**Background**

A small machine builder supplies structural steel shops, one machine at a time and to order, about 30 a year. These shops cut beams to length, cope them and make bolt holes with saws, drills and hand torches. They want one five-axis laser cutting line for steel sections, with two work stations served by the hall crane. The builder's trade is welded steel frames and sheet metal. Its press brake folds 2.5 m at most, and it has neither a planer mill nor a stress-relief furnace for long frames.

**Goals**

- Cut H-beams up to the largest common rolled size: 1,000 mm deep, flanges 300 mm wide and 36 mm thick, up to 8 m long. Narrower sections must fit too.
- Cut web and both flanges without turning the beam, square and with bevels up to 45°.
- Carry 5 t at each station.
- Let one station be loaded while the other is cut. The machine must not run into a station that is being loaded.
- Accept a beam that the crane lowers up to 40 mm off centre.
- Travel at 50 m/min along and across the beam.
- Place cuts within 0.5 mm of each other over a metre.

**Constraints**

- Floor strip 33 m by 4.5 m, including operator's console and all travel. Nothing higher than 3.5 m, for the crane.
- At most 19 t, with laser source, chiller and mains cabinet, on an ordinary hall floor.
- A 12 kW fibre laser source, chiller and mains cabinet stand apart. The fibre must not bend tighter than 200 mm radius. Supplies are 380 V three-phase, water at 4 bar and cutting gas at 12 bar.
- Two shifts a day among sparks, fume and grinding dust.
- The laser-safe fence belongs to the site.

---

## What moves: the beam or the cutter

A cut puts almost no force on the machine, so weight and acceleration set the loads. Stopping from 50 m/min (0.833 m/s) at 3 m/s² takes 0.833²/(2 × 3) = 0.116 m. I use 3 m/s² throughout.

| Choice | Taken | Rejected, and why |
|---|---|---|
| Motion along the beam | Portal on floor rails | Driving a 5 t beam takes 15 kN at 3 m/s²; an estimated 2.2 t portal takes 6.6 kN |
| Reaching all faces | Two-axis wrist | A chuck would have to swing a 1,044 mm diagonal |
| Stations | End to end | Side by side, two 1 m beams, aisles and carriages crowd the 4.5 m strip |
| Control gear | Rides on the portal | On the floor, six motor cables would run through the long chain |

## Sharing 28 m of rail

Each rack is 8,835 long and the racks stand 1,715 apart. With the nozzle pointing down at the inner end of either rack, the portal still stays over 200 clear of the other rack. A steel strip on the rail trips a station switch between them. The portal then has 404 left before the right rack, or 240 before the left one, against 116 of braking and about 30 while the switch and relay act (0.035 s). The operator releases a station with a button. X has no brakes; its run after a power cut is to be worked out, and brakes added if it passes 240.

The rails stand 3,000 apart. Each has five modules of 4,400, one of 1,680 and two end modules of 2,160. The main tubes are 260 × 180 × 20 on feet at most 1,030 apart; 12 kN midway bends one by about 0.02 mm. The end modules are only 80 high, because the portal parks there and never cuts.

## Holding a beam the nozzle must get under

The H-beam lies with its web level. Toothed plates carry the web at z = 570, so a 300 flange ends near z = 429. The level nozzle comes down to z = 390 at the buffer and 400 at the limit switch, so it reaches the whole flange.

On two cross members of each rack, near the ends of an 8 m beam, the toothed plates also carry centring plates, whose outer edges slope from y = 415 near the top to 462. Against a flange face at y = 464 this gathers in a beam 49 off centre. Once seated, only 2 remains each side. The 990 deep beam with 31 flanges leaves no more, 495 − 31 = 464 again. A fixed edge would jam in a beam rolled narrow, and one hole further inward it would let a heavy beam rest 62 off. So the centring plates have slots: each edge is set 2 inside the measured flange, up to 8 either way, for faces from y = 456 to 472. The toothed plates themselves end at y = 415, so at 456 a beam 41 off still comes in. Those between the ends move one hole inward for a bowed beam. The same row of holes serves narrower work, and the centring plates fit every toothed plate, for shorter beams. Turned round, two plates need 170 between flanges; smaller sections need a narrower plate, not in the model yet.

A 5 t beam that hangs 2.9 m under the crane and is pushed 40 aside pulls with 49 × 40/2,900 = 0.7 kN. Two M12 screws, clamping with about 35 kN each, hold a centring plate with 2 × 35 × 0.15 = 10 kN of friction. A beam rolled 5 too deep needs 1,005 + 2 × 2 = 1,009 of the conduit's estimated 1,010 width, but a bow of 8, allowed over 8 m, adds about 2 × 6 and misses it. The conduit must give 1,021 before release; seating and the cuts on the outer flanges are then to be tried with a bowed beam.

If a bowed beam rests on two cross members, four plates take 12.25 kN each. Three 10 × 15 tooth tips then see 27 MPa. In bending, with its plates one hole inward, the cross tube sees 12.25 kN × 135 mm / 102,000 mm³ = 16 MPa. The outer M12 screw takes 12.25 × 135/120 = 13.8 kN in shear, or 164 MPa. Levelling feet stand under both ends of every cross member.

## A stiff portal

The crossbeam is a welded box, 300 wide and 250 high with its 400 × 20 foot. Its second moment is about 153 × 10⁶ mm⁴. Saddle, ram and head, estimated at 270 kg, bend a 3,000 span by 2,650 × 3,000³/(48 × 210,000 × 153 × 10⁶) = 0.05 mm.

One cross guide lies on top of the beam and one on its front. With both in front, two slots would face the sparks. The ram hangs 440 ahead of the beam's middle, which loads the front guide with 2.65 × 440/136 = 8.6 kN, shared by two blocks.

## Drives

A 26 m screw would whip, so X runs on rack and pinion, and Y and Z do the same.

| Axis | Needed | Available, rated |
|---|---|---|
| X, two motors | 2.2 t × 3 = 6.6 kN | 2 × 14.3 × 10 × 0.95/0.0382 = 7.1 kN |
| Y | 0.27 t × 3 = 0.8 kN | 4.8 × 10 × 0.95/0.0318 = 1.4 kN |
| Z, no air | 125 kg × (9.8 + 3) = 1.6 kN | 3.15 kN, with brake |
| A | (6.5 × 0.13 + 1.1 × 0.29) × 9.81 = 11 N m | 87 N m |
| C, head level | No weight to lift; an estimated 12 kg × (0.22 m)² × 10 rad/s² = 6 N m | 87 N m |

At 50 m/min the X and Y motors turn at 2,080 and 2,500 rpm, of 3,000. With the saddle at the far end, the X motor there can pass its rated 3.55 kN while accelerating, within its 10 kN peak. One motor on each rail keeps the portal square without a cross shaft. An air cylinder balances the ram: 2,803 mm² × 0.45 MPa = 1.26 kN.

C turns about the vertical and A about a level axis, each ±90° through a 100:1 strain-wave reducer. One adapter design serves both.

## Fibre, hoses and dirt

Lines enter at mid-length, so the floor chain is about 14.4 m long. Further chains follow the crossbeam and loop over the ram. The fibre's bends are laid out at 200 radius or more, and a loose conduit leads to the head. Covers and strips protect the rail and crossbeam guides. A pump oils all 16 blocks and four felt wheels, for two-shift work. The control cabinet is sealed and fan-fed.

## Making thirty a year without a planer

Frames are laser cut or sawn, welded and relieved by vibration. Only the seats and the bed modules' ends are then ground, 0.5 off, and drilled afterwards. The grinder for 4.4 m modules, to 0.02, is still to be chosen. Thirty lines a year justify no dies or castings.

| Pieces | Material | Process and its demand |
|---|---|---|
| Bed and rack tubes | S355 | Sawn; rack sides in two lengths |
| Pads, caps, legs, crossbeam, saddle, ram | S235 | Sawn or laser cut, welded; raised or marked-out seats to grind |
| Rail covers | S235, 3 mm | Laser cut, folded; two a side per long module, for the 2.5 m brake |
| Sheets of housings, hoods and console | DC01, 2 mm | Laser cut, folded, powder coated |
| X risers | S235 | Milled |
| Saddle risers, wrist pieces | Aluminium 6061-T6 | Milled in few set-ups |
| Toothed and centring plates | S235, 15 mm | Laser cut, the toothed ones tapped; replaced when burnt |
| Guides, gears, motors, cutting head, chains | – | Bought |

## Assembly and service

Set, dowel and level the beds; fit guides, gear racks and carriages; then legs, crossbeam, saddle, ram and wrist. Hoods, cabinet, housings, support racks and console follow; the fibre is laid last, with lids and hood sides off. Hood sides come off sideways to reach the drives, and lids with handles open the housings.

## Check against the brief

| Target | Verdict |
|---|---|
| 1,000 × 300 × 8,000 beam, and narrower | Racks and height met, but under 170 between flanges a narrower plate is needed; square cuts on the outer flanges missed on a bowed beam, and to be tested, as the conduit limits them to an estimated 1,010 width and must give 1,021; within 42 of a flange the head must tilt to cut the web, also to be tested |
| 45° bevels | To be tested; see below; at 45° a 36 flange is 51 through, which the laser's maker must confirm for 12 kW |
| 5 t a station | Met, also on two cross members: 27 MPa of 235 at the tooth tips, and 164 of about 370 in class 8.8 screws |
| Loading during cutting | Layout met; stopping distance to be tested |
| 40 mm off centre | Met: at least 49 for narrower work, and at least 41 for the 1,000 series, with the centring plates set to its measured flanges |
| 50 m/min | Met by motor speed and peak force |
| 0.5 mm over a metre | To be tested |
| 33 × 4.5 × 3.5 m | Met: about 29.3 × 4.07 × 3.12 m, with travel |
| 19 t | To be weighed; estimate 17 t; a rack foot presses 12.25 kN/6,360 mm² = 1.9 MPa on the floor, whose slab the buyer has yet to confirm |
| Supplies, 200 mm fibre bend | 380 V met (25 A gives 16 kW, the motors are rated at 9.3 in all), water and gas piped; the balance cylinder's air is a further supply, to be asked of the buyer; conduit sag to be gauged on the first machine |
| Two shifts in dirt | Life to be tested |

The conduit is the main open point. High in the ram's stroke it limits how far the head's tail may lean toward the saddle. A 45° bevel leaning that way needs the ram an estimated 290 down, with the nozzle at z = 745. The largest beam's flanges top out near 730, so little is in hand: if a mock-up falls short, the conduit's clamps or bow must change.

design.py (build123d, millimetres) builds the pieces and their assembly, and ends with product, the parts list, where each made piece names the folder of its shop programs. Part 1 of 6:

FILE: design.py
"""Two-station, five-axis laser cutting line for steel sections."""
import math
from collections import defaultdict
from functools import cache

from build123d import *


UP, DOWN, FRONT, BACK, FAR, NEAR = (0, 0, 1), (0, 0, -1), (1, 0, 0), (-1, 0, 0), (0, 1, 0), (0, -1, 0)
ADD, CUT = Mode.ADD, Mode.SUBTRACT
HERE = [Location()]
BOTH_WAYS = [Location(), Rot(0, 0, 180)]

# ISO metric coarse threads, ISO 273 clearance holes; heads as (across, high, key)
PITCH = {3: 0.5, 4: 0.7, 5: 0.8, 6: 1, 8: 1.25, 10: 1.5, 12: 1.75, 16: 2, 20: 2.5}
CLEAR = {3: 3.4, 4: 4.5, 5: 5.5, 6: 6.6, 8: 9, 10: 11, 12: 13.5, 16: 17.5, 20: 22}
SINK = {6: 11, 8: 15}  # counterbores
CAP_HEAD = {3: (5.5, 3, 2.5), 4: (7, 4, 3), 5: (8.5, 5, 4), 6: (10, 6, 5), 8: (13, 8, 6), 10: (16, 10, 8), 12: (18, 12, 10), 16: (24, 16, 14)}
BUTTON_HEAD = {4: (7.6, 2.2, 2.5), 5: (9.5, 2.75, 3), 6: (10.5, 3.3, 4)}
HEXAGON = {6: (10, 4, 5.2), 8: (13, 5.3, 6.8), 10: (16, 6.4, 8.4), 12: (18, 7.5, 10.8), 16: (24, 10, 14.8), 20: (30, 12.5, 18)}  # across flats, head, nut
WASHER = {8: (8.4, 16, 1.6), 12: (13, 24, 2.5)}  # bore, outside, thickness
CLINCH_HOLE = 6.4  # for an M5 self-clinching nut
LEAD_IN, REAM = 0.5, 0.2
SHEET, SHEET_R = 2, 2  # housings, hoods and console
FOLD = SHEET + SHEET_R
COVER_T = 3  # rail and beam covers, troughs


def pair(size, middle=0):
    return [middle - size, middle + size]


def row(pitch, count, middle=0):
    return [middle + pitch * (k - (count - 1) / 2) for k in range(count)]


def grid(xs, ys, zs, way=UP):
    """Places on a grid, their z pointing along way. For a screw: the seat of its head."""
    xs, ys, zs = (v if isinstance(v, list) else [v] for v in (xs, ys, zs))
    return [Plane((x, y, z), z_dir=way).location for x in xs for y in ys for z in zs]


def circle(d, count, z=0, flip=False):
    """Seats on a bolt circle about z, the first half a step from x."""
    return [Rot(0, 0, 360 * (k + 0.5) / count) * Pos(d / 2, 0, z) * Rot(180 * flip, 0, 0) for k in range(count)]


def nest(outer, *inner):
    """Every inner place within every outer one."""
    return [a * b for a in outer for b in nest(*inner)] if inner else list(outer)


def under(seats, grip):
    return [seat * Pos(0, 0, -grip) for seat in seats]


def behind(seats, grip=2 * SHEET):
    """Seats for the nuts of these screws, on the far side of the grip."""
    return [seat * Rot(180, 0, 0) for seat in under(seats, grip)]


def on_washers(seats, d):
    return under(seats, -WASHER[d][2])


def frame(origin, x, z):
    return Plane(origin, x_dir=x, z_dir=z).location


def both_ends(length, y, z):
    """Places on the rear and the front face of a bar that lies along x."""
    return [frame((way[0] * length / 2, y, z), (0, way[0], 0), way) for way in (BACK, FRONT)]


def seat_for(size, x=0, y=0):
    """The spans of a ground seat for a part of this length and width."""
    return pair(size[0] / 2 + SEAT_PLAY, x), pair(size[1] / 2 + SEAT_PLAY, y)


# ---------------------------------------------------------------- axes
X_RANGE, Y_RANGE, Z_RANGE, WRIST_RANGE = [-1937, 24137], [-2200, 0], [-900, 0], [-90, 90]
Y_TRAVEL, Z_TRAVEL = Y_RANGE[1] - Y_RANGE[0], Z_RANGE[1] - Z_RANGE[0]

# Profile guides to ISO 12090, racks and pinions, servos and reducers by catalogue
GUIDE_35 = dict(w=34, h=29, screw=8, sink=(14, 9), block=(112, 70, 55), holes=50, deep=12, strip=18)
GUIDE_25 = dict(w=23, h=22, screw=6, sink=(11, 9), block=(84, 48, 40), holes=35, deep=8, strip=13)
GUIDE_STRIP_T = 0.5
TEETH_3 = dict(module=3, pitch=10, teeth=24, size=29, line=26, screw=8, hole=9, sink=(14, 9), shaft=40, key=(12, 3))
TEETH_2 = dict(module=2, pitch=20 / 3, teeth=30, size=24, line=22, screw=6, hole=8, sink=(11, 7), shaft=32, key=(10, 3))
X_PINION_R, PINION_R = (t["pitch"] * t["teeth"] / math.tau for t in (TEETH_3, TEETH_2))
FELT_TEETH, FELT_W = 18, 20
FELT_R, SMALL_FELT_R = (t["pitch"] * FELT_TEETH / math.tau for t in (TEETH_3, TEETH_2))
SERVO_180 = dict(size=180, flange=18, pilot=(114.3, 3.2), circle=200, screw=12, shaft=(35, 79), key=(10, 3), socket=26)
SERVO_130 = dict(size=130, flange=14, pilot=(110, 6), circle=145, screw=8, shaft=(22, 55), key=(8, 3), socket=26)
SERVO_60 = dict(size=60, flange=8, pilot=(50, 3), circle=70, screw=5, shaft=(14, 30), key=(5, 2), socket=15)
REDUCER_155 = dict(d=155, pilot=100, circle=130, screw=12, shaft=104, adapter=60, servo=SERVO_180, teeth=TEETH_3)
REDUCER_115 = dict(d=115, pilot=80, circle=100, screw=8, shaft=84, adapter=45, servo=SERVO_130, teeth=TEETH_2)
X_REDUCER_L, Y_REDUCER_L, Z_REDUCER_L = 180, 130, 155
X_SERVO_L, Y_SERVO_L, Z_SERVO_L, C_SERVO_L, A_SERVO_L = 190, 165, 215, 100, 130
CLAMP_HUB, CLAMP_SLIT = (12, 40), 1.5  # from the motor's flange
SOCKET_AT = 0.72  # of a servo's length
X_RATIO, Y_RATIO, Z_RATIO, WRIST_RATIO = 10, 10, 15, 100
PLATE_T = 20  # drive plates, saddle, ram back, wrist adapters
DRIVE_PLATE_R, MESH_PLAY, LUG_T = 8, 3, 10
# The seats of guides, racks, risers, legs, balance cylinder and wrist are ground on the straightened weldment, to 0.02; the shop has no planer mill
GRIND, SEAT_PLAY = 0.5, 2
GROUND_T = PLATE_T - GRIND
STRIKER_T, OIL_WAY = 8, 5.5

# ---------------------------------------------------------------- rails (z from the top of the bed tube)
LINE, GAUGE = 28000, 3000
LONG_BED, SHORT_BED, END_BED, LONG_COUNT = 4400, 1680, 2160, 5
BED_TOP, BED_W, BED_H, END_H = 250, 260, 180, 80
BED_WALL, BED_R, END_WALL, END_R = 20, 30, 10, 20
CAP_T, CAP_EAR, CAP_EAR_H, CAP_VENT = GROUND_T, 55, 115, 40  # the caps are ground to the module's length, within 0.05
END_PLATE_T = 20  # takes 12 kN from its buffer
GUIDE_PAD, RACK_PAD = (40, 20 - GRIND), (40, 60 - GRIND)
GUIDE_Y = -65  # under the cover's roof, 23 clear of its slot
RACK_Y = X_PINION_R + TEETH_3["line"] - TEETH_3["hole"]
X_GUIDE_L, X_GUIDE_PITCH, X_RACK_L, X_RACK_PITCH = 4000, 80, 2000, 200
RAIL_H, RAIL_COVER_R, RAIL_SKIRT, RAIL_SLOT, SEAM = 110, 8, 60, 50, 2
COVER_SCREW_Z, COVER_SCREW_END = -45, 200
X_BUFFER, X_STUD, BUFFER_Z = (50, 75), (10, 15), 76
FOOT, FOOT_Z, FOOT_PITCH = (160, 380, 20), 35, 1030
SHORT_FEET = [-560, 70, 700]
RIB_T, RIB_X, RIB_H, RIB_LAND = 12, 64, 85, 8
JACK_Y, ANCHOR_Y, FLOOR_PLATE_W = 162, 218, 480  # the anchors stand clear of the foot
JACK, JACK_WASHER = dict(d=27, pitch=2, bore=18, length=32), (13, 44, 6)  # a hold-down screw runs through each jack, and locks it
LEG_BLOCK, END_FOOT_END, END_FOOT_Y = (80, 50), 150, 75
LEVELLER = (90, 16)  # pad: across, high

RAILS = [Pos(0, y, BED_TOP) for y in pair(GAUGE / 2)]
LONG_X = [END_BED + SHORT_BED + LONG_BED * (k + 0.5) for k in range(LONG_COUNT)]
SHORT_X, END_X = END_BED + SHORT_BED / 2, END_BED / 2
LONG_BEDS = nest(RAILS, grid(LONG_X, 0, 0))
SHORT_BEDS = nest(RAILS, grid(SHORT_X, 0, 0))
RAIL_ENDS = nest(RAILS, [Pos(0, 0, 0), Pos(LINE, 0, 0) * Rot(0, 0, 180)])  # x points along the rail
END_BEDS = nest(RAIL_ENDS, [Pos(END_X, 0, 0)])
JOINTS = nest(RAILS, grid([END_BED] + [END_BED + SHORT_BED + LONG_BED * k for k in range(LONG_COUNT + 1)], 0, 0))
FEET = nest(LONG_BEDS, grid(row(FOOT_PITCH, 5), 0, -BED_TOP)) + nest(SHORT_BEDS, grid(SHORT_FEET, 0, -BED_TOP))
END_FEET = nest(END_BEDS, grid(pair(END_BED / 2 - END_FOOT_END), pair(END_FOOT_Y), -BED_TOP))
JOINT_BOLTS = grid(CAP_T, pair((BED_W + CAP_EAR) / 2), CAP_EAR_H - 25 - BED_H, FRONT)
JOINT_DOWELS = grid(CAP_T, pair((BED_W + CAP_EAR) / 2), 35 - BED_H, FRONT)
END_PLATE_SCREWS = grid(-END_PLATE_T, row(66, 4), -END_H / 2, BACK)
JACKS = grid(0, pair(JACK_Y), FOOT[2])
HOLD_DOWN_SEATS = under(JACKS, -FOOT_Z)

# ---------------------------------------------------------------- support racks
STATION_X, CROSS_PITCH, CROSS_COUNT = [9960, 20510], 965, 10
RACK_W, RACK_TUBE, RACK_Z = 1000, 100, 150
RACK_WALL, RACK_R, RACK_CAP_T = 12.5, 19, 5
RACK_L = CROSS_PITCH * (CROSS_COUNT - 1) + RACK_TUBE + 40
TOOTH_TOP = 570
TOOTH_T, TOOTH_HEAD, TOOTH_FOOT = 15, (335, 415), (215, 385)
TOOTH_LEAD = (462, 130)  # out to, down to: the centring plates' slope guides in a beam that is lowered up to 49 aside
CENTRING_IN, CENTRING_Z, CENTRING_SHIFT = 345, (190, 410), 8  # the edge can be set so far either way, to lie 2 inside a measured flange
CENTRING_SCREWS = grid(TOOTH_T / 2, 375, [230, 350], FRONT)
TOOTH_LIFT = 80  # a second pair of holes lifts the plate for flanges up to 500
TOOTH_COUNT, TOOTH_LAND, TOOTH_DEPTH, TOOTH_HOLES = 3, 10, 18, row(60, 13)  # a row of holes lets the plates be moved in or turned round for narrow work
TOOTH_SCREW_Y = TOOTH_HOLES[-3::2]
WORK = dict(length=8700, depth=1000, flange=350, web_t=16, flange_t=24, root=16)

STATIONS = grid(STATION_X, 0, 0)
CROSSES = nest(STATIONS, grid(row(CROSS_PITCH, CROSS_COUNT), 0, RACK_Z))
RACK_SIDES = nest(STATIONS, grid(0, pair((RACK_W - RACK_TUBE) / 2), RACK_Z))
RACK_FEET = nest(RACK_SIDES, grid(row(CROSS_PITCH, CROSS_COUNT), 0, -RACK_Z))
TOOTHED = nest(CROSSES, [Pos((RACK_TUBE + TOOTH_T) / 2, 0, 0)], BOTH_WAYS)
CENTRED = nest(STATIONS, grid(row(7 * CROSS_PITCH, 2), 0, RACK_Z), [Pos((RACK_TUBE + TOOTH_T) / 2, 0, 0)], BOTH_WAYS, [Pos(TOOTH_T, 0, 0)])  # near the ends of an 8 m beam

# ---------------------------------------------------------------- carriages and housings (from the middle of the deck's underside)
GANTRY_X, DECK_Z, DECK_T = 3240, 370, 25
HOUSE_L, HOUSE_W, SKIRT = 1310, 250, 40  # half length, half width
PANEL_H, PANEL_KNEE, PANEL_TOP, PANEL_LIP = 995, 230, 1145, 40
STRIP_H, STRIP_FOOT, STRIP_TOP, VENT, VENT_PITCH = 130, 730, 690, (64, 18), 105
CORNER_H, CORNER_Z, CORNER_REACH, CORNER_IN, CORNER_LIP = 1035, 220, 750, 280, 50
WINDOW, PANE_T = [(1155, 985), (1285, 985), (1285, 400)], 3
TAPE_T = 0.5  # between pane and post
WING_IN, WING_Z, WING_H, WING_LIP = 700, 546, 948, 50
STAY, STAY_DROP, STAY_PAD = (30, 5), 126, 22  # braces the wing from the inner wall
SILL = (60, 70)
STAY_X = HOUSE_L - 8 - STAY_PAD
STAY_FOOT_X = STAY_X - 2 * STAY_PAD - (WING_IN - SHEET - HOUSE_W - STAY[1])
BOX_H, LEDGE, LID_W, LID_SPLIT = 460, 32, 483, -365
DECK_L, DECK_W = HOUSE_L - 2 * SHEET, HOUSE_W - SHEET
BLOCK_X, X_DRIVE_X, FELT_X = [-1150, -800, -240, 470], -40, 160  # a block stands close to each end of the leg
RISER, RISER_NECK, RISER_FOOT = (140, 86, 46), 40, 25
X_PLATE = (260, 170)
LUG, LUG_GAP = (40, 20, 28), 5  # mesh-setting screws, high enough for a spanner on their nuts
RISE_X, RISE_Y = -797, 172  # where the lines come up through the deck
DOG, SWITCH_GAP, SWITCH_PITCH = (260, 30, 6), 1, 1  # the steel cover stays 3.5 ranges away
X_TRIP, Y_TRIP, Z_TRIP = 200, 80, 10  # the limit switches trip so far before the buffers; the gantry stops in 145
X_SWITCH, STATION_SWITCH = (Pos(x, y, BED_TOP + RAIL_H + DOG[2] + SWITCH_GAP - DECK_Z) for x, y in ((-1020, 80), (-1200, -55)))
STATION_DOG = (13120, 14760)  # under the station switch while the head is between the racks
DISTRIBUTOR, DECK_DISTRIBUTOR = (100, 20, 24), Pos(-940, -150, DECK_T)
OIL_PORTS = grid(row(9, 11), 0, DISTRIBUTOR[2] + 8)  # the inlet, then ten metered outlets
PUMP, PUMP_AT = (170, 130, 220), Pos(-1130, -140, DECK_T)
VALVES, VALVES_AT = (120, 60, 110), Pos(-1000, 170, DECK_T)
HANDLE, HANDLES = (120, 40, 10), grid(pair(350, 470), 0, BOX_H + SHEET)  # centres, height, bar
STOP_AT = frame((HOUSE_L, 60, 880), FAR, FRONT)

CARRIAGES = grid(GANTRY_X, pair(GAUGE / 2), DECK_Z)
FAR_SIDE = [CARRIAGES[1]]
HOUSINGS = [CARRIAGES[0] * Rot(0, 0, 180), CARRIAGES[1]]  # y points outward
RISERS = grid(BLOCK_X, 0, GRIND - RISER[2])
RISER_SCREWS = grid(pair(55), 0, RISER[2] + DECK_T - GRIND)
RISER_SEATS = [(*seat_for((RISER[0], RISER_NECK), x), (0, GRIND)) for x in BLOCK_X]
X_STRIKER, X_STRIKERS = (RISER[1], X_BUFFER[0]), both_ends(RISER[0], GUIDE_Y, BUFFER_Z - GUIDE_PAD[1] - GUIDE_35["block"][2])
X_STRIKER_SCREWS = grid(pair(33), 11, STRIKER_T)
X_PLATE_AT = Pos(X_DRIVE_X, 0, DECK_T)
X_PLATE_SCREWS = grid(pair(108), pair(60), PLATE_T)
X_DRIVES = nest(CARRIAGES, [X_PLATE_AT * frame((0, 0, PLATE_T), FAR, DOWN)])
FELT_AT = Pos(FELT_X, X_PINION_R - FELT_R, 0)
PANEL_DECK_SCREWS = grid(pair(800) + pair(1240), HOUSE_W, DECK_T / 2, FAR)
STRIP_SCREWS = grid(row(400, 4), HOUSE_W, DECK_T / 2, FAR)
WALL_END_SCREWS = grid(pair(HOUSE_L - 20), HOUSE_W, [70, 170], FAR)
END_DECK_SCREWS = grid(HOUSE_L - SHEET, pair(180), DECK_T / 2, FRONT)
SILL_SCREWS = under(END_DECK_SCREWS, -SHEET)
CORNER_END_SCREWS = grid(HOUSE_L, pair(200), [260, 420], FRONT)
CORNER_SIDE_SPOTS = [(800, 965), (1100, 965), (1225, 450)]
WING_SCREWS = grid(HOUSE_L + SHEET, 20 - CORNER_IN, row(240, 3, WING_Z), FRONT)
LID_SCREW_X, LID_SCREW_Y = row(500, 5), 230
REAR_LID_SCREWS, FRONT_LID_SCREWS = (grid(xs, pair(LID_SCREW_Y), BOX_H + SHEET) for xs in (LID_SCREW_X[:2], LID_SCREW_X[2:]))
HATCH, HATCH_X, HATCH_RIM = (380, 430), -1095, 28  # over the oil pump and the valves
HATCH_SCREWS = grid(pair(HATCH[0] / 2 - 12, HATCH_X), pair(HATCH[1] / 2 - 12), BOX_H + 2 * SHEET)
LEDGE_NUTS = behind(grid(LID_SCREW_X, LID_SCREW_Y, BOX_H + SHEET))
END_WALL_NUTS = behind(CORNER_END_SCREWS + [s for s in nest(BOTH_WAYS, WALL_END_SCREWS) if s.position.X > 0])
STOP_HOLE = 22.5
HANDLE_SCREWS = grid(pair(HANDLE[0] / 2), 0, -SHEET, DOWN)

# ---------------------------------------------------------------- legs and crossbeam (from the middle of the beam's underside)
BEAM_X, BEAM_Z, BEAM_L, BEAM_W, BEAM_H = 2720, 1340, 3220, 300, 250
BEAM_FOOT, BEAM_WEB, BEAM_LID, BEAM_RIB = (400, 20), 12, 10, 8
RIB_Y = row((BEAM_L - BEAM_RIB) / 6, 7)
LEG_H, LEG_W, LEG_KNEE, LEG_T = BEAM_Z - DECK_Z - DECK_T + 2 * GRIND, 220, 460, 12
LEG_BASE, LEG_INSET, BRACE_T = (420, 310), 10, 8
LEG_REACH = LEG_W / 2 + LEG_H - GROUND_T - LEG_KNEE  # the brace rises at 45 degrees
LEG_TOP_IN = LEG_REACH + 15
Y_PAD, Y_RACK_PAD, Y_SLOT_Z, Y_SLOT = (40, 2760, 15 - GRIND), (40 - GRIND, 30), 140, 56
Y_GUIDE_L, Y_RACK_L, GUIDE_PITCH, RACK_PITCH = 2560, 1200, 60, 100
POST, BEAM_CHAMFER, COVER_R = (25, 77), 35, 4
COVER_X, COVER_Z = BEAM_W / 2 + POST[1] + COVER_T, BEAM_H + POST[1] + COVER_T
COVER_BACK = BEAM_FOOT[0] / 2 + COVER_T
Y_RISER, Y_BLOCK_Y, Y_RISER_SCREW_Y = (280, 48, 31), 95, 115
SMALL_BUFFER, SMALL_STUD, STUD_THREAD, Y_STOP = (40, 40), (8, 12), 14, (80, 60)
Y_STOP_Y, Y_BUFFER_Z = Y_TRAVEL / 2 + Y_RISER[0] / 2 + STRIKER_T + SMALL_BUFFER[1], 309
TROUGH_Y_L, TROUGH_DROP, TROUGH_Y_W = 1440, 160, 150

BEAM = [Pos(BEAM_X, 0, BEAM_Z)]
LEG_X = BEAM_X - GANTRY_X
LEGS = [carriage * Pos(LEG_X, 0, DECK_T - GRIND) * turn for carriage, turn in zip(CARRIAGES, BOTH_WAYS[::-1])]
LEG_SEAT = (*seat_for(LEG_BASE, LEG_X), (DECK_T - GRIND, DECK_T))
BEAM_SEATS = [(pair(BEAM_FOOT[0] / 2), sorted((way * (GAUGE / 2 - LEG_TOP_IN - SEAT_PLAY), way * BEAM_L / 2)), (0, GRIND)) for way in (-1, 1)]
LEG_FOOT_SCREWS = grid(pair(185), row(120, 3), GROUND_T)
LEG_FOOT_DOWELS = grid(185, 60, 0) + grid(-185, -60, 0)
LEG_TOP_SCREWS = grid(pair(180), row(200, 4, -230), LEG_H - GROUND_T, DOWN)
LEG_TOP_DOWELS = grid(pair(180), -230, LEG_H)
Y_PADS = [Pos(0, 0, BEAM_H), frame((BEAM_W / 2, 0, Y_SLOT_Z), DOWN, FRONT)]
Y_GUIDES = nest(Y_PADS, [frame((0, 0, Y_PAD[2]), FAR, UP)])
BEAM_HALVES = grid(0, pair(BEAM_L / 4), 0)
POST_Y = row(720, 3)  # the outer screws stay clear of the parked saddle
REAR_POSTS, CORNER_POSTS = grid(-120, POST_Y, BEAM_H), grid(110, POST_Y, BEAM_H)
LOWER_POSTS = grid(BEAM_W / 2, POST_Y, 60, FRONT)
END_POSTS = grid(pair(100), BEAM_L / 2, [60, 200], FAR)
Y_STOP_SCREWS = grid(0, pair(16, Y_STOP_Y + 46), BEAM_H + Y_PAD[2] + Y_STOP[1])
Y_TROUGHS = grid(-BEAM_FOOT[0] / 2, pair(TROUGH_Y_L / 2), 0)
Y_TROUGH_SCREWS = grid(-COVER_T, row(600, 3), BEAM_FOOT[1] / 2, BACK)

# ---------------------------------------------------------------- saddle (from its front face, on the ram's middle, level with the front slot)
RAM_Y = Y_TRAVEL / 2
SADDLE_X = BEAM_W / 2 + Y_PAD[2] + GUIDE_25["block"][2] + Y_RISER[2] + GROUND_T
SADDLE_Y, SADDLE_Z, SADDLE_BACK = (-150, 410), (-145, 453), -375
TOP_Z = BEAM_H + Y_PAD[2] + GUIDE_25["block"][2] + Y_RISER[2] - GRIND - Y_SLOT_Z
HOOD_BACK, HOOD_FRONT, HOOD_TOP, HOOD_GAP, HOOD_WAY = -400, 115, SADDLE_Z[1] + SHEET, 128, 60
HOOD_RELIEF = 75  # the near side's foot rises so far toward the front, over the swinging head
Z_GUIDE_Y, Z_RISER, Z_RISER_Z, Z_BLOCK_Z = 66, (320, 48, 46), 165, 115
DRIVE_PLATE, DRIVE_WINDOW = (180, 116), 124
Z_RACK_Y, Y_DRIVE_Y, Z_DRIVE_Z = 95, 330, 305  # the Y motor stands outside the head's swing about C and A
Z_DRIVE_Y = Z_RACK_Y + TEETH_2["line"] + PINION_R
CYLINDER = dict(size=75, bore=63, length=1071, holes=56.5, spigot=45, rod=20, port=25)  # ISO 15552
CYLINDER_AT, PISTON_Z = Pos(42, 0, 35), CYLINDER["length"] - 85
CYLINDER_SEAT = (*seat_for((CYLINDER["size"], CYLINDER["size"])), (0, GRIND))  # square to the Z risers' seats, so that the rod runs true with the ram
PISTON_SWITCH = (5, 6, 30)  # lies in a slot of the barrel
PISTON_SWITCHES = grid((PISTON_SWITCH[0] - CYLINDER["size"]) / 2, -9, [PISTON_Z - Z_TRAVEL + Z_TRIP, PISTON_Z - Z_TRIP])
ELBOW = Pos(-CYLINDER_AT.position.X - PLATE_T / 2, 0, CYLINDER["port"])  # its hose lies in a slot of the saddle plate
CHAIN_POST_X, CHAIN_POST_W, CHAIN_POST_TOP, SADDLE_RIB_T = -145, 100, 605, 10
CYLINDER_WAY, Y_MOTOR_WAY = frame((0, 0, 255), UP, FRONT), frame((0, Y_DRIVE_Y, 415), UP, FRONT)  # cable holes
SADDLE_DISTRIBUTOR, RIB_OIL_WAY = Pos(-130, -80, TOP_Z + PLATE_T), (-60, 235)
SADDLE_OIL_WAYS = {"near Z": (-99, 244, 11), "near Y": (-131, 244, OIL_WAY), "far": (225, 205, 15)}  # y, z and diameter
Y_FELT_AT, Y_FELT_OUT = frame((-PLATE_T, Y_DRIVE_Y - 70, PINION_R - SMALL_FELT_R), FAR, BACK), 23.5
Z_FELT_AT, Z_FELT_OUT = frame((0, Z_RACK_Y + TEETH_2["line"] + SMALL_FELT_R, 165), NEAR, FRONT), 63.5
Y_FELT_INLET, Z_FELT_INLET = grid(0, 0, -PLATE_T - 8, DOWN) + grid(-16, 0, 30, BACK)

SADDLE = [BEAM[0] * Pos(SADDLE_X, RAM_Y, Y_SLOT_Z)]
Y_RISERS = [frame((-SADDLE_X, 0, TOP_Z + GRIND), FAR, DOWN), frame((-GROUND_T, 0, 0), FAR, BACK)]  # z points to the blocks
Z_RISERS = [frame((-GRIND, y, Z_RISER_Z), UP, FRONT) for y in pair(Z_GUIDE_Y)]
TOP_SEAT, BACK_SEAT = (*seat_for(Y_RISER[1::-1], -SADDLE_X), (TOP_Z, TOP_Z + GRIND)), ((-PLATE_T, -GROUND_T), *seat_for(Y_RISER))
FRONT_SEATS = [((-GRIND, 0), *seat_for(Z_RISER[1::-1], y, Z_RISER_Z)) for y in pair(Z_GUIDE_Y)]
Y_RISER_SCREWS, Y_OIL_WAYS = (grid(pair(x), 0, -GROUND_T, DOWN) for x in (Y_RISER_SCREW_Y, Y_BLOCK_Y + 36))
Y_STRIKER, Y_STRIKERS = (Y_RISER[1], (-25, SMALL_BUFFER[0] / 2)), both_ends(Y_RISER[0], 0, Y_SLOT_Z + TOP_Z + GRIND - Y_BUFFER_Z)
Y_STRIKER_SCREWS = grid(pair(17), -18, STRIKER_T)
Z_RISER_SCREWS, Z_RISER_DOWELS = grid([-60, 15], 0, Z_RISER[2]), grid(pair(Z_BLOCK_Z), 0, 0)
Y_PLATE_AT, Z_PLATE_AT = frame((0, Y_DRIVE_Y, 0), UP, FRONT), frame((0, Z_DRIVE_Y, Z_DRIVE_Z), UP, FRONT)
DRIVE_PLATE_SCREWS = grid(pair(76), pair(42), PLATE_T)
Y_DRIVE = [SADDLE[0] * frame((PLATE_T, Y_DRIVE_Y, 0), UP, BACK)]
Z_DRIVE = [SADDLE[0] * frame((0, Z_DRIVE_Y, Z_DRIVE_Z), UP, FRONT)]
HOOD_SCREW_Z = [-100, 120, 400]
HOOD_SCREWS = [grid(-PLATE_T / 2, y + way[1] * SHEET, HOOD_SCREW_Z, way) for y, way in zip(SADDLE_Y, (NEAR, FAR))]
ROOF_SCREWS = [grid([-350, -80], y + way[1] * SHEET, HOOD_TOP - 18, way) for y, way in zip(SADDLE_Y, (NEAR, FAR))]

# ---------------------------------------------------------------- ram (from the C axis, under the foot)
RAM_Z, RAM_H, RAM_BACK_W = 1425, 1320, 224  # on the lower buffer the nozzle is 30 above the floor
RAM_BOX, RAM_T, RAM_R = (160, 180), 4, 5
RAM_BACK_X = -RAM_BOX[0] / 2 - GROUND_T
RAM_REAR = -175
Z_GUIDE_L, Z_RACK_L, RAM_CAP_T = 1300, 1200, 20
RAM_COVER_X, RAM_COVER_Z, RAM_COVER_H, CHEEK_X = 102, 292, 576, -40
RAM_COVER_TOP = RAM_COVER_Z + RAM_COVER_H / 2
SIDE_LID, SIDE_LID_AT = (90, 490), (20, 915)
OUTLET, HAND_HOLE = (60, 1110, 1270), (110, 35, 175)  # for the lines to the head, and to the C servo's plug behind the front panel

RAM = [Pos(BEAM_X + SADDLE_X - GRIND + Z_RISER[2] + GUIDE_25["block"][2] - RAM_BACK_X, RAM_Y, RAM_Z)]
Z_GUIDES = [frame((RAM_BACK_X, y, RAM_H - Z_GUIDE_L / 2), UP, BACK) for y in pair(Z_GUIDE_Y)]
Z_RACK_AT = frame((RAM_BACK_X, Z_RACK_Y + TEETH_2["hole"], RAM_H - Z_RACK_L / 2), DOWN, BACK)
ROD_X = CYLINDER_AT.position.X + SADDLE[0].position.X - RAM[0].position.X
RAM_EDGE_X = RAM_BACK_X + PLATE_T / 2
RAM_CAP_SCREWS = grid(RAM_EDGE_X, [-100, -30, 85], RAM_H + RAM_CAP_T)
CHEEK_SCREWS = grid(RAM_EDGE_X, -RAM_BACK_W / 2 - SHEET, [640, 960, 1280], NEAR)
RAM_COVERS = [Pos(0, 0, RAM_COVER_Z) * Rot(turn, 0, 0) for turn in (0, 180)]
RAM_COVER_SCREWS = grid(RAM_EDGE_X, -RAM_BACK_W / 2 - SHEET, row(240, 3), NEAR)
FRONT_PANEL_SCREWS = grid(RAM_COVER_X + COVER_T, -92, row(260, 3), FRONT)
RAM_COVER_NUTS = behind(FRONT_PANEL_SCREWS, COVER_T + SHEET)
SIDE_LID_SCREWS = grid(pair(35, SIDE_LID_AT[0]), -RAM_BOX[1] / 2 - SHEET, pair(230, SIDE_LID_AT[1]), NEAR)

# ---------------------------------------------------------------- wrist and head
WRIST, WRIST_WALL, WRIST_L, WRIST_HOLES, C_FROM_FRONT = 130, 15, 140, 112, 40
WAVE = dict(d=107, flange=12, body=86, length=52, spigot=67, circle=96, out=56, out_circle=42)  # size 25 strain-wave unit
RECESS, SPIGOT_DEPTH, ADAPTER_R, DRIVER_WAY = 2, 4.5, 4, 58
SERVO_THREAD, ADAPTER_THREAD = 10, 18
HEAD_PLATE_R, HEAD_SINK, HEAD_WEB = 6, 60, 11
HEAD_PLATE, HEAD, HEAD_Z, NOZZLE_Z = (150, 136), (90, 84), (-230, -25), -360  # at 45 degrees to a flange the nozzle reaches 13 past the swivel's corner
HEAD_EAR_Z, HEAD_DRAWER_Z = [-55, 30], row(25, 3, -180)
PORT_AT, HEAD_BORE, DOWEL_SLOT = 28, 6, 1
QBH = dict(socket=34, nose=(20, 30), body=(30, 90), tail=(12.5, 156))  # the plug is rigid to 156 out of its socket
PLUG, PLUG_THREAD, PLUG_HOLE = dict(d=21, elbow=38, tail=42), 8, 25  # angled hybrid plug M15 x 1
HUB, KEY_WAY, DOWEL_DEPTH = (26, 15), grid(-10, WRIST / 2, -10, FAR), 12  # a key reaches the wave generator's clamp screw through the adapter's edge
HEAD_PORTS = {"water in": (-PORT_AT, -PORT_AT), "water out": (-PORT_AT, PORT_AT), "gas": (PORT_AT, -PORT_AT), "control": (PORT_AT, PORT_AT)}
GUARD_X, GUARD_Z = (0, 130), (-150, 110)  # it ends with the head plate, clear of the A servo's cable, and swings under the ram's foot

WRIST_SEAT = ((-WRIST / 2 - SEAT_PLAY, RAM_BOX[0] / 2 + 10), pair(WRIST / 2 + SEAT_PLAY), (0, GRIND))
C_UNIT = [RAM[0] * frame((0, 0, GRIND - PLATE_T), FRONT, DOWN)]  # on the adapter's face, z along the output
A_Z = GRIND - PLATE_T - WAVE["length"] + RECESS - WRIST / 2
SWIVEL = [RAM[0] * Pos(C_FROM_FRONT, 0, A_Z)]  # on the A axis, in the housing's front face
A_UNIT = [SWIVEL[0] * frame((PLATE_T, 0, 0), FAR, FRONT)]
C_PLUG, A_PLUG = (nest(unit, [frame((SERVO_60["size"] / 2 + 0.9 * SERVO_60["socket"], 0, -PLATE_T - SOCKET_AT * length), outlet, FRONT)])
                  for unit, length, outlet in ((C_UNIT, C_SERVO_L, DOWN), (A_UNIT, A_SERVO_L, FAR)))  # on the servo's socket, x toward the cable
HEAD_AT = [SWIVEL[0] * Pos(PLATE_T + WAVE["length"] - RECESS, 0, 0)]  # on the A axis, behind the head plate
BEAM_AXIS = PLATE_T + HEAD[0] / 2
ADAPTER_SCREWS = grid(pair(WRIST_HOLES / 2), pair(WRIST_HOLES / 2), 0)
ADAPTER_DOWELS, HEAD_DOWELS = grid(pair((WRIST - WRIST_WALL) / 2), 0, 0), grid(PLATE_T, pair(54), sum(HEAD_EAR_Z) / 2, FRONT)
WAVE_SCREWS = circle(WAVE["circle"], 10, WAVE["flange"])
C_OUTPUT_SCREWS = nest([Pos(-C_FROM_FRONT, 0, 0)], circle(WAVE["out_circle"], 8, WRIST / 2 - WRIST_WALL, flip=True))
A_OUTPUT_SCREWS = nest([frame((0, 0, 0), FAR, FRONT)], circle(WAVE["out_circle"], 8, HEAD_WEB))
SWIVEL_COVER_SCREWS = grid(-WRIST_L - SHEET, pair(WRIST_HOLES / 2), pair(WRIST_HOLES / 2), BACK)
SWIVEL_VENT, SWIVEL_VENT_Z = (7, 70), row(14, 2, -35) + row(14, 2, 35)
PLUG_WAY = grid(-SOCKET_AT * A_SERVO_L, WRIST / 2, 0, FAR)
FIBRE_PLUG = Pos(BEAM_AXIS, 0, HEAD_Z[1] + QBH["socket"])
NIPPLES, NIPPLE_L = grid(0, 10, 40, (0, 1, 1)) + grid(0, -10, 60, (0, -1, -1)), 18  # cooling water into the fibre's plug, and out of it
HEAD_SCREWS = grid(PLATE_T + 10, pair(54), HEAD_EAR_Z, FRONT)
GUARD_SCREWS = [s for way in (NEAR, FAR) for s in grid(PLATE_T / 2, way[1] * (HEAD_PLATE[1] / 2 + SHEET), [-30, 50], way)]

FIBRE_R, HOOD_RISE, Z_LOOP_TOP = 200, 38, 3085  # the fibre's least bend, the angle at which it rises into the hood, the top of its loop
X_LOOP, CONDUIT_BOW, CONDUIT_R = 480, (360, -480), 250  # the X chain's bend, and the conduit's bow and bend, with slack for the ends of travel
CARRIER_D, CHAIN_END, CHAIN_AXIS, CHAIN_RING, CHAIN_HOLES = 60, (50, 100, 8), 38, 70, 86
X_CHAIN_W = 105  # 5 of play in the trough, and 22 on each glide bar
TROUGH, TROUGH_Y, FEED_X, FEED_GAP = (2200, 116, 120), GAUGE / 2 + 330, 13200, 300
TROUGHS = grid([TROUGH[0] * (k + 0.5) + FEED_GAP * (k > 5) for k in range(11)], TROUGH_Y, 0)
CHAIN_PAD, GLIDE_BAR = (70, 100, 12), (25, 6)
X_BRACKET_X, X_BRACKET_DROP, Y_BRACKET_Y, BRACKET_T = -1190, 164, -110, 6
Y_SWITCH = Pos(-425, Y_BRACKET_Y, COVER_Z + DOG[2] + SWITCH_GAP - Y_SLOT_Z)
Y_CHAIN_X = -BEAM_FOOT[0] / 2 - TROUGH_Y_W / 2 - SHEET
CHAIN_SCREWS = grid(0, pair(CHAIN_HOLES / 2), CHAIN_END[2])
X_FIXED_END = Pos(FEED_X - 60, TROUGH_Y, COVER_T + CHAIN_PAD[2])
X_MOVING_END = Pos(X_BRACKET_X, TROUGH_Y - GAUGE / 2, BRACKET_T - X_BRACKET_DROP)
Y_FIXED_END = frame((Y_CHAIN_X, Y_BRACKET_Y, COVER_T - TROUGH_DROP), FAR, UP)
Y_MOVING_END = frame((Y_CHAIN_X - SADDLE_X, -FIBRE_R - CHAIN_END[0] / 2, TOP_Z + PLATE_T), FAR, DOWN)
Z_FIXED_END = frame((CHAIN_POST_X, 0, CHAIN_POST_TOP - 30), UP, BACK)
Z_MOVING_END = frame((70, 0, RAM_H + 60), UP, BACK)
CONDUIT_D, CLAMP, CLAMP_AXIS = 36, (30, 70, 6), HEAD[0] / 2
RAM_CLAMP, HEAD_CLAMP = frame((RAM_BOX[0] / 2, 0, 1050), UP, FRONT), frame((PLATE_T + HEAD[0], 0, 150), UP, BACK)
CLAMP_SCREWS = grid(0, pair(28), CLAMP[2])
HEAD_BRACKET_SCREWS, HEAD_THREAD = grid(PLATE_T + HEAD[0] + BRACKET_T, pair(20), [-70, -40], FRONT), 12
CLIP_AT, CLIP_D, CLIP_SCREW = frame((RAM_BOX[0] / 2 + 10, -35, PLATE_T / 2), UP, FRONT), 9, grid(0, 13, 1)
COIL_R, COIL_TURN, COIL_Z = 75, 420, (-38, -58)  # the A servo's cable winds round the C reducer, from 62 to 95 in radius
DECK_EARTH, SADDLE_EARTH = [Pos(170, 130, DECK_T) * Rot(0, 0, -90)], [Pos(-120, -110, TOP_Z + PLATE_T) * Rot(0, 0, 180)]
RACK_EARTH = [frame((0, RACK_TUBE / 2, 0), DOWN, FAR)]
RACK_EARTHS = nest([RACK_SIDES[1] * Pos(RACK_L / 4, 0, 0), RACK_SIDES[3] * Pos(-RACK_L / 4, 0, 0)], RACK_EARTH)
RAM_EARTH, LUG_RING, LUG_REACH = [frame((RAM_BACK_X + GROUND_T, 0, 760), UP, FRONT)], 1, 20
X_BRACKET_SCREWS = grid(pair(35, X_BRACKET_X), [185, 220], -BRACKET_T, DOWN)
Y_BRACKET_SCREWS = grid([-355, -315], pair(22, Y_BRACKET_Y), TOP_Z + PLATE_T + BRACKET_T)

# ---------------------------------------------------------------- sealed cabinet on the far deck (from the middle of the deck's underside)
CABINET_FOOT, CABINET_RIM, GASKET_T = (40, 20), 16, 2
CABINET = CABINET_X, CABINET_Y, CABINET_Z = pair(500, 750), pair(200, 14), pair(200, DECK_T + CABINET_FOOT[1] + 200)
GEAR_PLATE, GEAR_X, GEAR_Y, GEAR_Z = (960, 380, 40), sum(CABINET_X) / 2, 185, CABINET_Z[0] + SHEET
FAN, FILTER, FILTER_MAT = (120, 38, 105), (140, 16), (126, 10)
ENTRY, ENTRY_WINDOW, ENTRY_AT = (330, 90, 8), (290, 56), frame((CABINET_X[0] + SHEET, -115, sum(CABINET_Z) / 2), UP, BACK)
ENTRY_LINES = {"far earth": 5, "pump": 5, "valve": 5, "far X switch": 5, "station switch": 5, "laser": 7, "stop": 7, "bus": 7, "mains": 13, "far X": 14, "near X": 14, "Y": 12, "Z": 12, "C": 9, "A": 9, "head": 9,
               "Y switch": 5, "low Z switch": 4, "high Z switch": 4, "saddle earth": 4, "ram earth": 4, "near earth": 5, "near X switch": 5, "near stop": 6, "far stop": 6}

FANS = [frame((CABINET_X[1] - SHEET, -60, z), FAR, FRONT) for z in (150, 320)]  # on the wall's inner face, z outward
OUTLETS = [frame((x, CABINET_Y[0] + SHEET, 340), FRONT, NEAR) for x in (360, 520)]
FILTER_SCREWS = grid(pair(FAN[2] / 2), pair(FAN[2] / 2), SHEET + FILTER[1])
FAN_HOLES = under(FILTER_SCREWS, SHEET + FILTER[1])
ENTRY_WAYS = dict(zip(ENTRY_LINES, grid(row(22, 13), pair(13), SHEET + ENTRY[2])))
ENTRY_SCREWS = grid(pair(ENTRY[0] / 2 - 10), pair(ENTRY[1] / 2 - 10), SHEET + ENTRY[2])
CABINET_SCREWS, GEAR_PLATE_SCREWS = (grid(row(450, 3, GEAR_X), y, z) for y, z in ((-100, GEAR_Z), (GEAR_Y - 25, GEAR_Z + COVER_T)))
CABINET_HOLES = CABINET_SCREWS + under(GEAR_PLATE_SCREWS, COVER_T)
CABINET_LID_SCREWS = grid(row(300, 4, GEAR_X), [CABINET_Y[0] + CABINET_RIM / 2, CABINET_Y[1] - CABINET_RIM / 2], CABINET_Z[1] + GASKET_T + SHEET)
CABINET_NUTS = behind(CABINET_LID_SCREWS, 2 * SHEET + GASKET_T) + behind(nest(OUTLETS, FILTER_SCREWS), SHEET + FILTER[1]) + behind(nest([ENTRY_AT], ENTRY_SCREWS), SHEET + ENTRY[2])
EARTH_BOSS = 10
CABINET_EARTH = [Pos(GEAR_X + 50, -40, GEAR_Z + EARTH_BOSS) * Rot(0, 0, 90)]

# ---------------------------------------------------------------- control gear in the cabinet (x along the gear plate, y up, z out of it)
GEAR = [CARRIAGES[1] * frame((GEAR_X, GEAR_Y, GEAR_Z), FRONT, NEAR)]
BIG_DRIVE, MID_DRIVE, SMALL_DRIVE = (90, 250, 200), (55, 170, 175), (40, 170, 150)
BIG_DRIVES, MID_DRIVES, SMALL_DRIVES = grid([-425, -325], 225, 0), grid([-240, -172], 225, 0), grid([-110, -55], 225, 0)
DRIVES = [(at, size) for places, size in ((BIG_DRIVES, BIG_DRIVE), (MID_DRIVES, MID_DRIVE), (SMALL_DRIVES, SMALL_DRIVE)) for at in places]
DIN_L, DIN_AT = 460, Pos(245, 300, 0)
DIN_GEAR = {"Terminal block": (50, (60, 60, 50)), "Breaker": (109, (54, 85, 75)), "Control breaker": (146, (18, 85, 75)), "Contactor": (180, (45, 85, 95)),
            "Safety relay": (226, (45, 100, 115)), "Power supply": (283, (63, 125, 115)), "Bus coupler": (345, (50, 100, 70)), "Height controller": (420, (70, 110, 60))}
DIN_SCREWS = grid(pair(222), 0, 1)
BOARD, BOARD_AT, STANDOFF = (140, 90, 1.6), Pos(250, 120, 9), (4.2, 12)
BOARD_PLUGS = {"J1": (-50, 36), "J2": (-20, 36), "J3": (18, 36), "J4": (47, 36), "J5": (-51, -36), "J6": (-33, -36), "J7": (-15, -36), "J8": (16, -36), "J9": (36, -36), "J10": (51, -36)}
BOARD_SCREWS = grid(row(BOARD[0] / 2 - 5, 3), pair(BOARD[1] / 2 - 5), BOARD[2])

# ---------------------------------------------------------------- console (from the floor, in the middle of its back)
CONSOLE = [Pos(13900, 2000, 0)]
CONSOLE_W, CONSOLE_H, CONSOLE_D, DESK_H, DESK_D = 510, 1190, 100, 820, 300
CONSOLE_BASE_T, CONSOLE_INLET, CONSOLE_INLET_D = 10, grid(-180, 0, 60, NEAR), 32
CONSOLE_EARTH, DESK_WAY = [Pos(-60, 50, CONSOLE_BASE_T) * Rot(0, 0, 180)], grid(0, CONSOLE_D, DESK_H - 120, FAR)
SCREEN, SCREEN_AT = (440, 290), frame((0, CONSOLE_D, 1020), BACK, FAR)
KEYS, KEYS_AT = (330, 130), Pos(40, 200, DESK_H)
DESK_STOP_AT = Pos(-195, 200, DESK_H)
KEY_SWITCH_AT, RESET_AT, LAMP_AT = DESK_DEVICES = [Pos(x, y, DESK_H) for x, y in ((-222, 135), (-170, 135), (-195, 265))]
FEED_BOX, FEED_BOX_AT = (280, 180, 120), Pos(FEED_X + FEED_GAP / 2, GAUGE / 2 + 640, 0)
CONSOLE_SCREWS = [s for way in (BACK, FRONT) for s in grid(way[0] * CONSOLE_W / 2, CONSOLE_D - 18, [880, 1140], way)]
DESK_SCREWS = [s for way in (BACK, FRONT) for s in grid(way[0] * (CONSOLE_W / 2 + SHEET), CONSOLE_D - 18, [80, 420, 760], way)]
BEZEL_T = 6
SCREEN_SCREWS, KEYS_SCREWS = (grid(pair(size[0] / 2 - 8), pair(size[1] / 2 - 8), BEZEL_T) for size in (SCREEN, KEYS))
CONSOLE_NUTS = behind(CONSOLE_SCREWS) + behind(DESK_SCREWS, 3 * SHEET) + behind(nest([SCREEN_AT], SCREEN_SCREWS), BEZEL_T + SHEET)
DESK_NUTS = behind(nest([KEYS_AT], KEYS_SCREWS), BEZEL_T + SHEET)


# ================================================================ features
def block(x, y, z, mode=ADD):
    """A box between pairs of coordinates; a single size lies about 0."""
    spans = [sorted(s) if isinstance(s, (tuple, list)) else pair(s / 2) for s in (x, y, z)]
    with Locations(tuple((a + b) / 2 for a, b in spans)):
        Box(*(b - a for a, b in spans), mode=mode)


def rod(d, z0, z1, at=HERE, mode=ADD):
    with Locations(*nest(at, [Pos(0, 0, (z0 + z1) / 2)])):
        Cylinder(d / 2, abs(z1 - z0), mode=mode)


def turned(profile, at=HERE, mode=ADD):
    """A body of revolution from (radius, z) points, at each place."""
    with BuildPart(mode=Mode.PRIVATE) as body:
        with BuildSketch(Plane.XZ):
            Polygon(*profile, align=None)
        revolve(axis=Axis.Z)
    with Locations(*at):
        add(body.part, mode=mode)


def slab(plane, outline, t, radius=0, mode=ADD):
    """An outline on a plane, t thick along its normal, its corners rounded."""
    with BuildSketch(plane, mode=Mode.PRIVATE) as sketch:
        Polygon(*outline, align=None)
        if radius:
            fillet(sketch.vertices(), radius)
    extrude(sketch.sketch, amount=t, dir=plane.z_dir, mode=mode)


def rectangle(x, y):
    (x0, x1), (y0, y1) = (s if isinstance(s, (tuple, list)) else pair(s / 2) for s in (x, y))
    return [(x0, y0), (x1, y0), (x1, y1), (x0, y1)]


def mirrored(half):
    """An outline that is symmetric about its second axis, from its right half."""
    return half + [(-u, v) for u, v in reversed(half)]


def upright(y):
    """The plane for an (x, z) outline whose thickness runs from y toward -y."""
    return Plane.XZ.offset(-y)


def holes(seats, d, depth):
    rod(d, -depth, 0, seats, CUT)


def blind_taps(seats, d, depth):
    """Thread to depth; the core drill goes three pitches further and ends in its point."""
    core, drilled = (d - PITCH[d]) / 2, depth + 3 * PITCH[d]
    turned([(0, 0), (d / 2, 0), (d / 2, -depth), (core, -depth), (core, -drilled), (0, -drilled - 0.6 * core)], seats, CUT)


def blind_reams(seats, d, depth):
    """Reamed to depth; the drill goes 1 further and ends in its point."""
    core = (d - REAM) / 2
    turned([(0, 0), (d / 2, 0), (d / 2, -depth), (core, -depth), (core, -depth - 1), (0, -depth - 1 - 0.6 * core)], seats, CUT)


def seat_bore(d, z0, z1, at=HERE):
    """A locating bore from z0 to its mouth at z1, with a lead-in."""
    lead = math.copysign(LEAD_IN, z1 - z0)
    turned([(0, z0), (d / 2, z0), (d / 2, z1 - lead), (d / 2 + LEAD_IN, z1), (0, z1)], at, CUT)


def slots(seats, d, travel, depth):
    """Slotted holes that run along the seats' y."""
    for seat in seats:
        with BuildSketch(Plane(seat), mode=Mode.PRIVATE) as sketch:
            SlotCenterToCenter(travel, d, rotation=90)
        extrude(sketch.sketch, amount=-depth, mode=CUT)


def flange(start, end, inward, up, height, t=SHEET, r=SHEET_R):
    """A square bend whose outer corner runs from start to end, and its leaf; the sheet lies inward of it and ends r + t short."""
    plane = Plane(start, x_dir=inward, z_dir=Vector(inward).cross(Vector(up)))
    with BuildSketch(plane, mode=Mode.PRIVATE) as section:
        with Locations((r + t, r + t)):
            Circle(r + t)
            Circle(r, mode=CUT)
        Rectangle(r + t, r + t, align=Align.MIN, mode=Mode.INTERSECT)
        if height > r + t:
            Polygon(*rectangle((0, t), (r + t, height)), align=None)
    run = Vector(end) - Vector(start)
    extrude(section.sketch, amount=run.length, dir=run.normalized())


def folded(plane, line, t, r, length):
    """A strip folded along a line of (u, v) points, its metal to the left, length wide along the plane's normal."""
    points = [Vector(*p) for p in line]
    ways = [(b - a).normalized() for a, b in zip(points, points[1:])]
    lefts = [Vector(-w.Y, w.X) for w in ways]
    mitres = [lefts[0], *((a + b) / (1 + a.dot(b)) for a, b in zip(lefts, lefts[1:])), lefts[-1]]
    beside = [p + m * t for p, m in zip(points, mitres)]
    with BuildSketch(plane, mode=Mode.PRIVATE) as section:
        Polygon(*points, *beside[::-1], align=None)
        for k, (a, b) in enumerate(zip(ways, ways[1:]), 1):
            outer, inner = (points[k], beside[k]) if a.cross(b).Z > 0 else (beside[k], points[k])
            for corner, radius in ((outer, r + t), (inner, r)):
                fillet(section.vertices().sort_by_distance(corner)[0], radius)
    extrude(section.sketch, amount=length, dir=plane.z_dir)

def box_tube(w, h, wall, r, length, plane=Plane.YZ):
    with BuildSketch(plane, mode=Mode.PRIVATE) as section:
        RectangleRounded(w, h, r)
        RectangleRounded(w - 2 * wall, h - 2 * wall, r - wall, mode=CUT)
    extrude(section.sketch, amount=length / 2, both=True)


def hexagon(flats, z0, z1, mode=ADD):
    with BuildSketch(Plane.XY.offset(z0), mode=Mode.PRIVATE) as section:
        RegularPolygon(flats / 2, 6, major_radius=False)
    extrude(section.sketch, amount=z1 - z0, mode=mode)


# ================================================================ standard parts
@cache
def standard(name):
    """A screw, nut, washer or pin by its standard's name, such as ISO4762 M8x35."""
    kind, size = name.split()
    d, length = (*map(float, size.lstrip("M").split("x")), 0)[:2]
    with BuildPart() as part:
        if kind in ("ISO4032", "ISO4035", "ISO7040"):
            high = d / 2 if kind == "ISO4035" else HEXAGON[d][2]
            hexagon(HEXAGON[d][0], 0, high)
            if kind == "ISO7040":
                rod(1.5 * d, 0, high + 0.3 * d)  # nylon insert
            rod(d, 0, 2 * high, mode=CUT)
        elif kind == "ISO7089":
            bore, outside, t = WASHER[d]
            rod(outside, 0, t)
            rod(bore, 0, t, mode=CUT)
        elif kind == "CLINCH":
            turned([(d / 2, -0.9), (CLINCH_HOLE / 2, -0.9), (CLINCH_HOLE / 2, 0), (4.35, 0), (4.35, 2), (d / 2, 2)])
        elif kind == "ISO2338":
            turned([(0, 0), (d / 2 - 1, 0), (d / 2, 1), (d / 2, length - 1), (d / 2 - 1, length), (0, length)])
        elif kind == "STANDOFF":
            rod(STANDOFF[0], 0, length)
            rod(d, 0, length, mode=CUT)
        else:
            rod(d, -length, 0)
        if kind == "ISO4017":
            hexagon(HEXAGON[d][0], 0, HEXAGON[d][1])
        elif kind == "ISO4762":
            across, high, key = CAP_HEAD[d]
            rod(across, 0, high)
            hexagon(key, high / 2, high, CUT)
        elif kind == "ISO7380":
            across, high, key = BUTTON_HEAD[d]
            turned([(0, 0), (across / 2, 0), (across / 2, 0.15 * high), (0.2 * across + 0.5, high), (0, high)])
            hexagon(key, 0.4 * high, high, CUT)
        elif kind == "ISO4026":
            hexagon(d / 2, -d / 2, 0, CUT)
    return part.part


# ================================================================ guides, racks, servos and reducers (bought)
def guide_section(g, play=0):
    w, h = g["w"] / 2 + play, g["h"]
    waist = w - 0.13 * g["w"]
    return mirrored([(w, 0), (w, 0.3 * h), (waist, 0.45 * h - play), (waist, 0.58 * h - play), (w, 0.72 * h - play), (w, 0.9 * h), (w - 3, h + play)])


def guide_screws(g, length, pitch):
    return grid(row(pitch, math.ceil(length / pitch)), 0, g["h"] - g["sink"][1])


def block_screws(g, grip=0):
    return grid(pair(g["holes"] / 2), pair(g["holes"] / 2), g["block"][2] + grip)


def guide_rail(g, length, pitch, strip=True):
    with BuildPart() as rail:
        slab(Plane.YZ.offset(-length / 2), guide_section(g), length)
        rod(g["sink"][0], 0, g["h"], guide_screws(g, length, pitch), CUT)
        holes(guide_screws(g, length, pitch), CLEAR[g["screw"]], g["h"])
        if strip:
            block(length, g["strip"] + 0.2, (g["h"] - GUIDE_STRIP_T, g["h"]), CUT)
    return rail.part


def guide_strip(g, length):
    """Self-adhesive steel strip over a guide's screws; the scrapers wipe it clean."""
    with BuildPart() as strip:
        block(length, g["strip"], (g["h"] - GUIDE_STRIP_T, g["h"]))
    return strip.part


def guide_block(g):
    length, wide, high = g["block"]
    with BuildPart() as runner:
        block(0.72 * length, wide, (0.14 * high, high))
        block(length, wide - 2, (0.14 * high, high - 2))  # end caps with scraper seals
        slab(Plane.YZ.offset(-length), guide_section(g, 0.03), 2 * length, mode=CUT)
        holes(block_screws(g), g["screw"], g["deep"])
    return runner.part


def rack_screws(t, length, pitch):
    return grid(row(pitch, length // pitch), 0, t["size"] - t["sink"][1])


def gear_rack(t, length, pitch):
    """Drilled to order; lies on z = 0 with its screws on y = 0 and its teeth toward -y."""
    line, m, p = t["hole"] - t["line"], t["module"], t["pitch"]
    flank, half = math.tan(math.radians(20)), p / 4 - 0.05
    tooth = [(-half - 1.25 * m * flank, 1.25 * m), (-half + m * flank, -m), (half - m * flank, -m), (half + 1.25 * m * flank, 1.25 * m)]
    teeth = [(x + u, line + v) for x in row(p, round(length / p)) for u, v in tooth]
    ends = [(length / 2, line + 1.25 * m), (length / 2, t["hole"]), (-length / 2, t["hole"]), (-length / 2, line + 1.25 * m)]
    with BuildPart() as rack:
        slab(Plane.XY, teeth + ends, t["size"])
        rod(t["sink"][0], 0, t["size"], rack_screws(t, length, pitch), CUT)
        holes(rack_screws(t, length, pitch), CLEAR[t["screw"]], t["size"])
    return rack.part


def gear_outline(t, teeth):
    """Involute teeth, the first along x."""
    r, m, angle = t["pitch"] * teeth / math.tau, t["module"], math.radians(20)
    base = r * math.cos(angle)
    involute = lambda radius: math.tan(a := math.acos(min(base / radius, 1))) - a
    radii = [r - 1.25 * m, r - 0.5 * m, r, r + 0.5 * m, r + m]
    flank = [(radius, (t["pitch"] / 4 - 0.05) / r + involute(r) - involute(radius)) for radius in radii]
    tooth = [(radius, -a) for radius, a in flank] + flank[::-1]
    return [(radius * math.cos(a + math.tau * k / teeth), radius * math.sin(a + math.tau * k / teeth)) for k in range(teeth) for radius, a in tooth]


def keyed_bore(d, key, z0, z1, tight=0):
    """A hub's bore with a keyway to DIN 6885."""
    rod(d - tight, z0, z1, mode=CUT)
    block((0, d / 2 + key[1] + 0.2), key[0], (z0, z1), CUT)
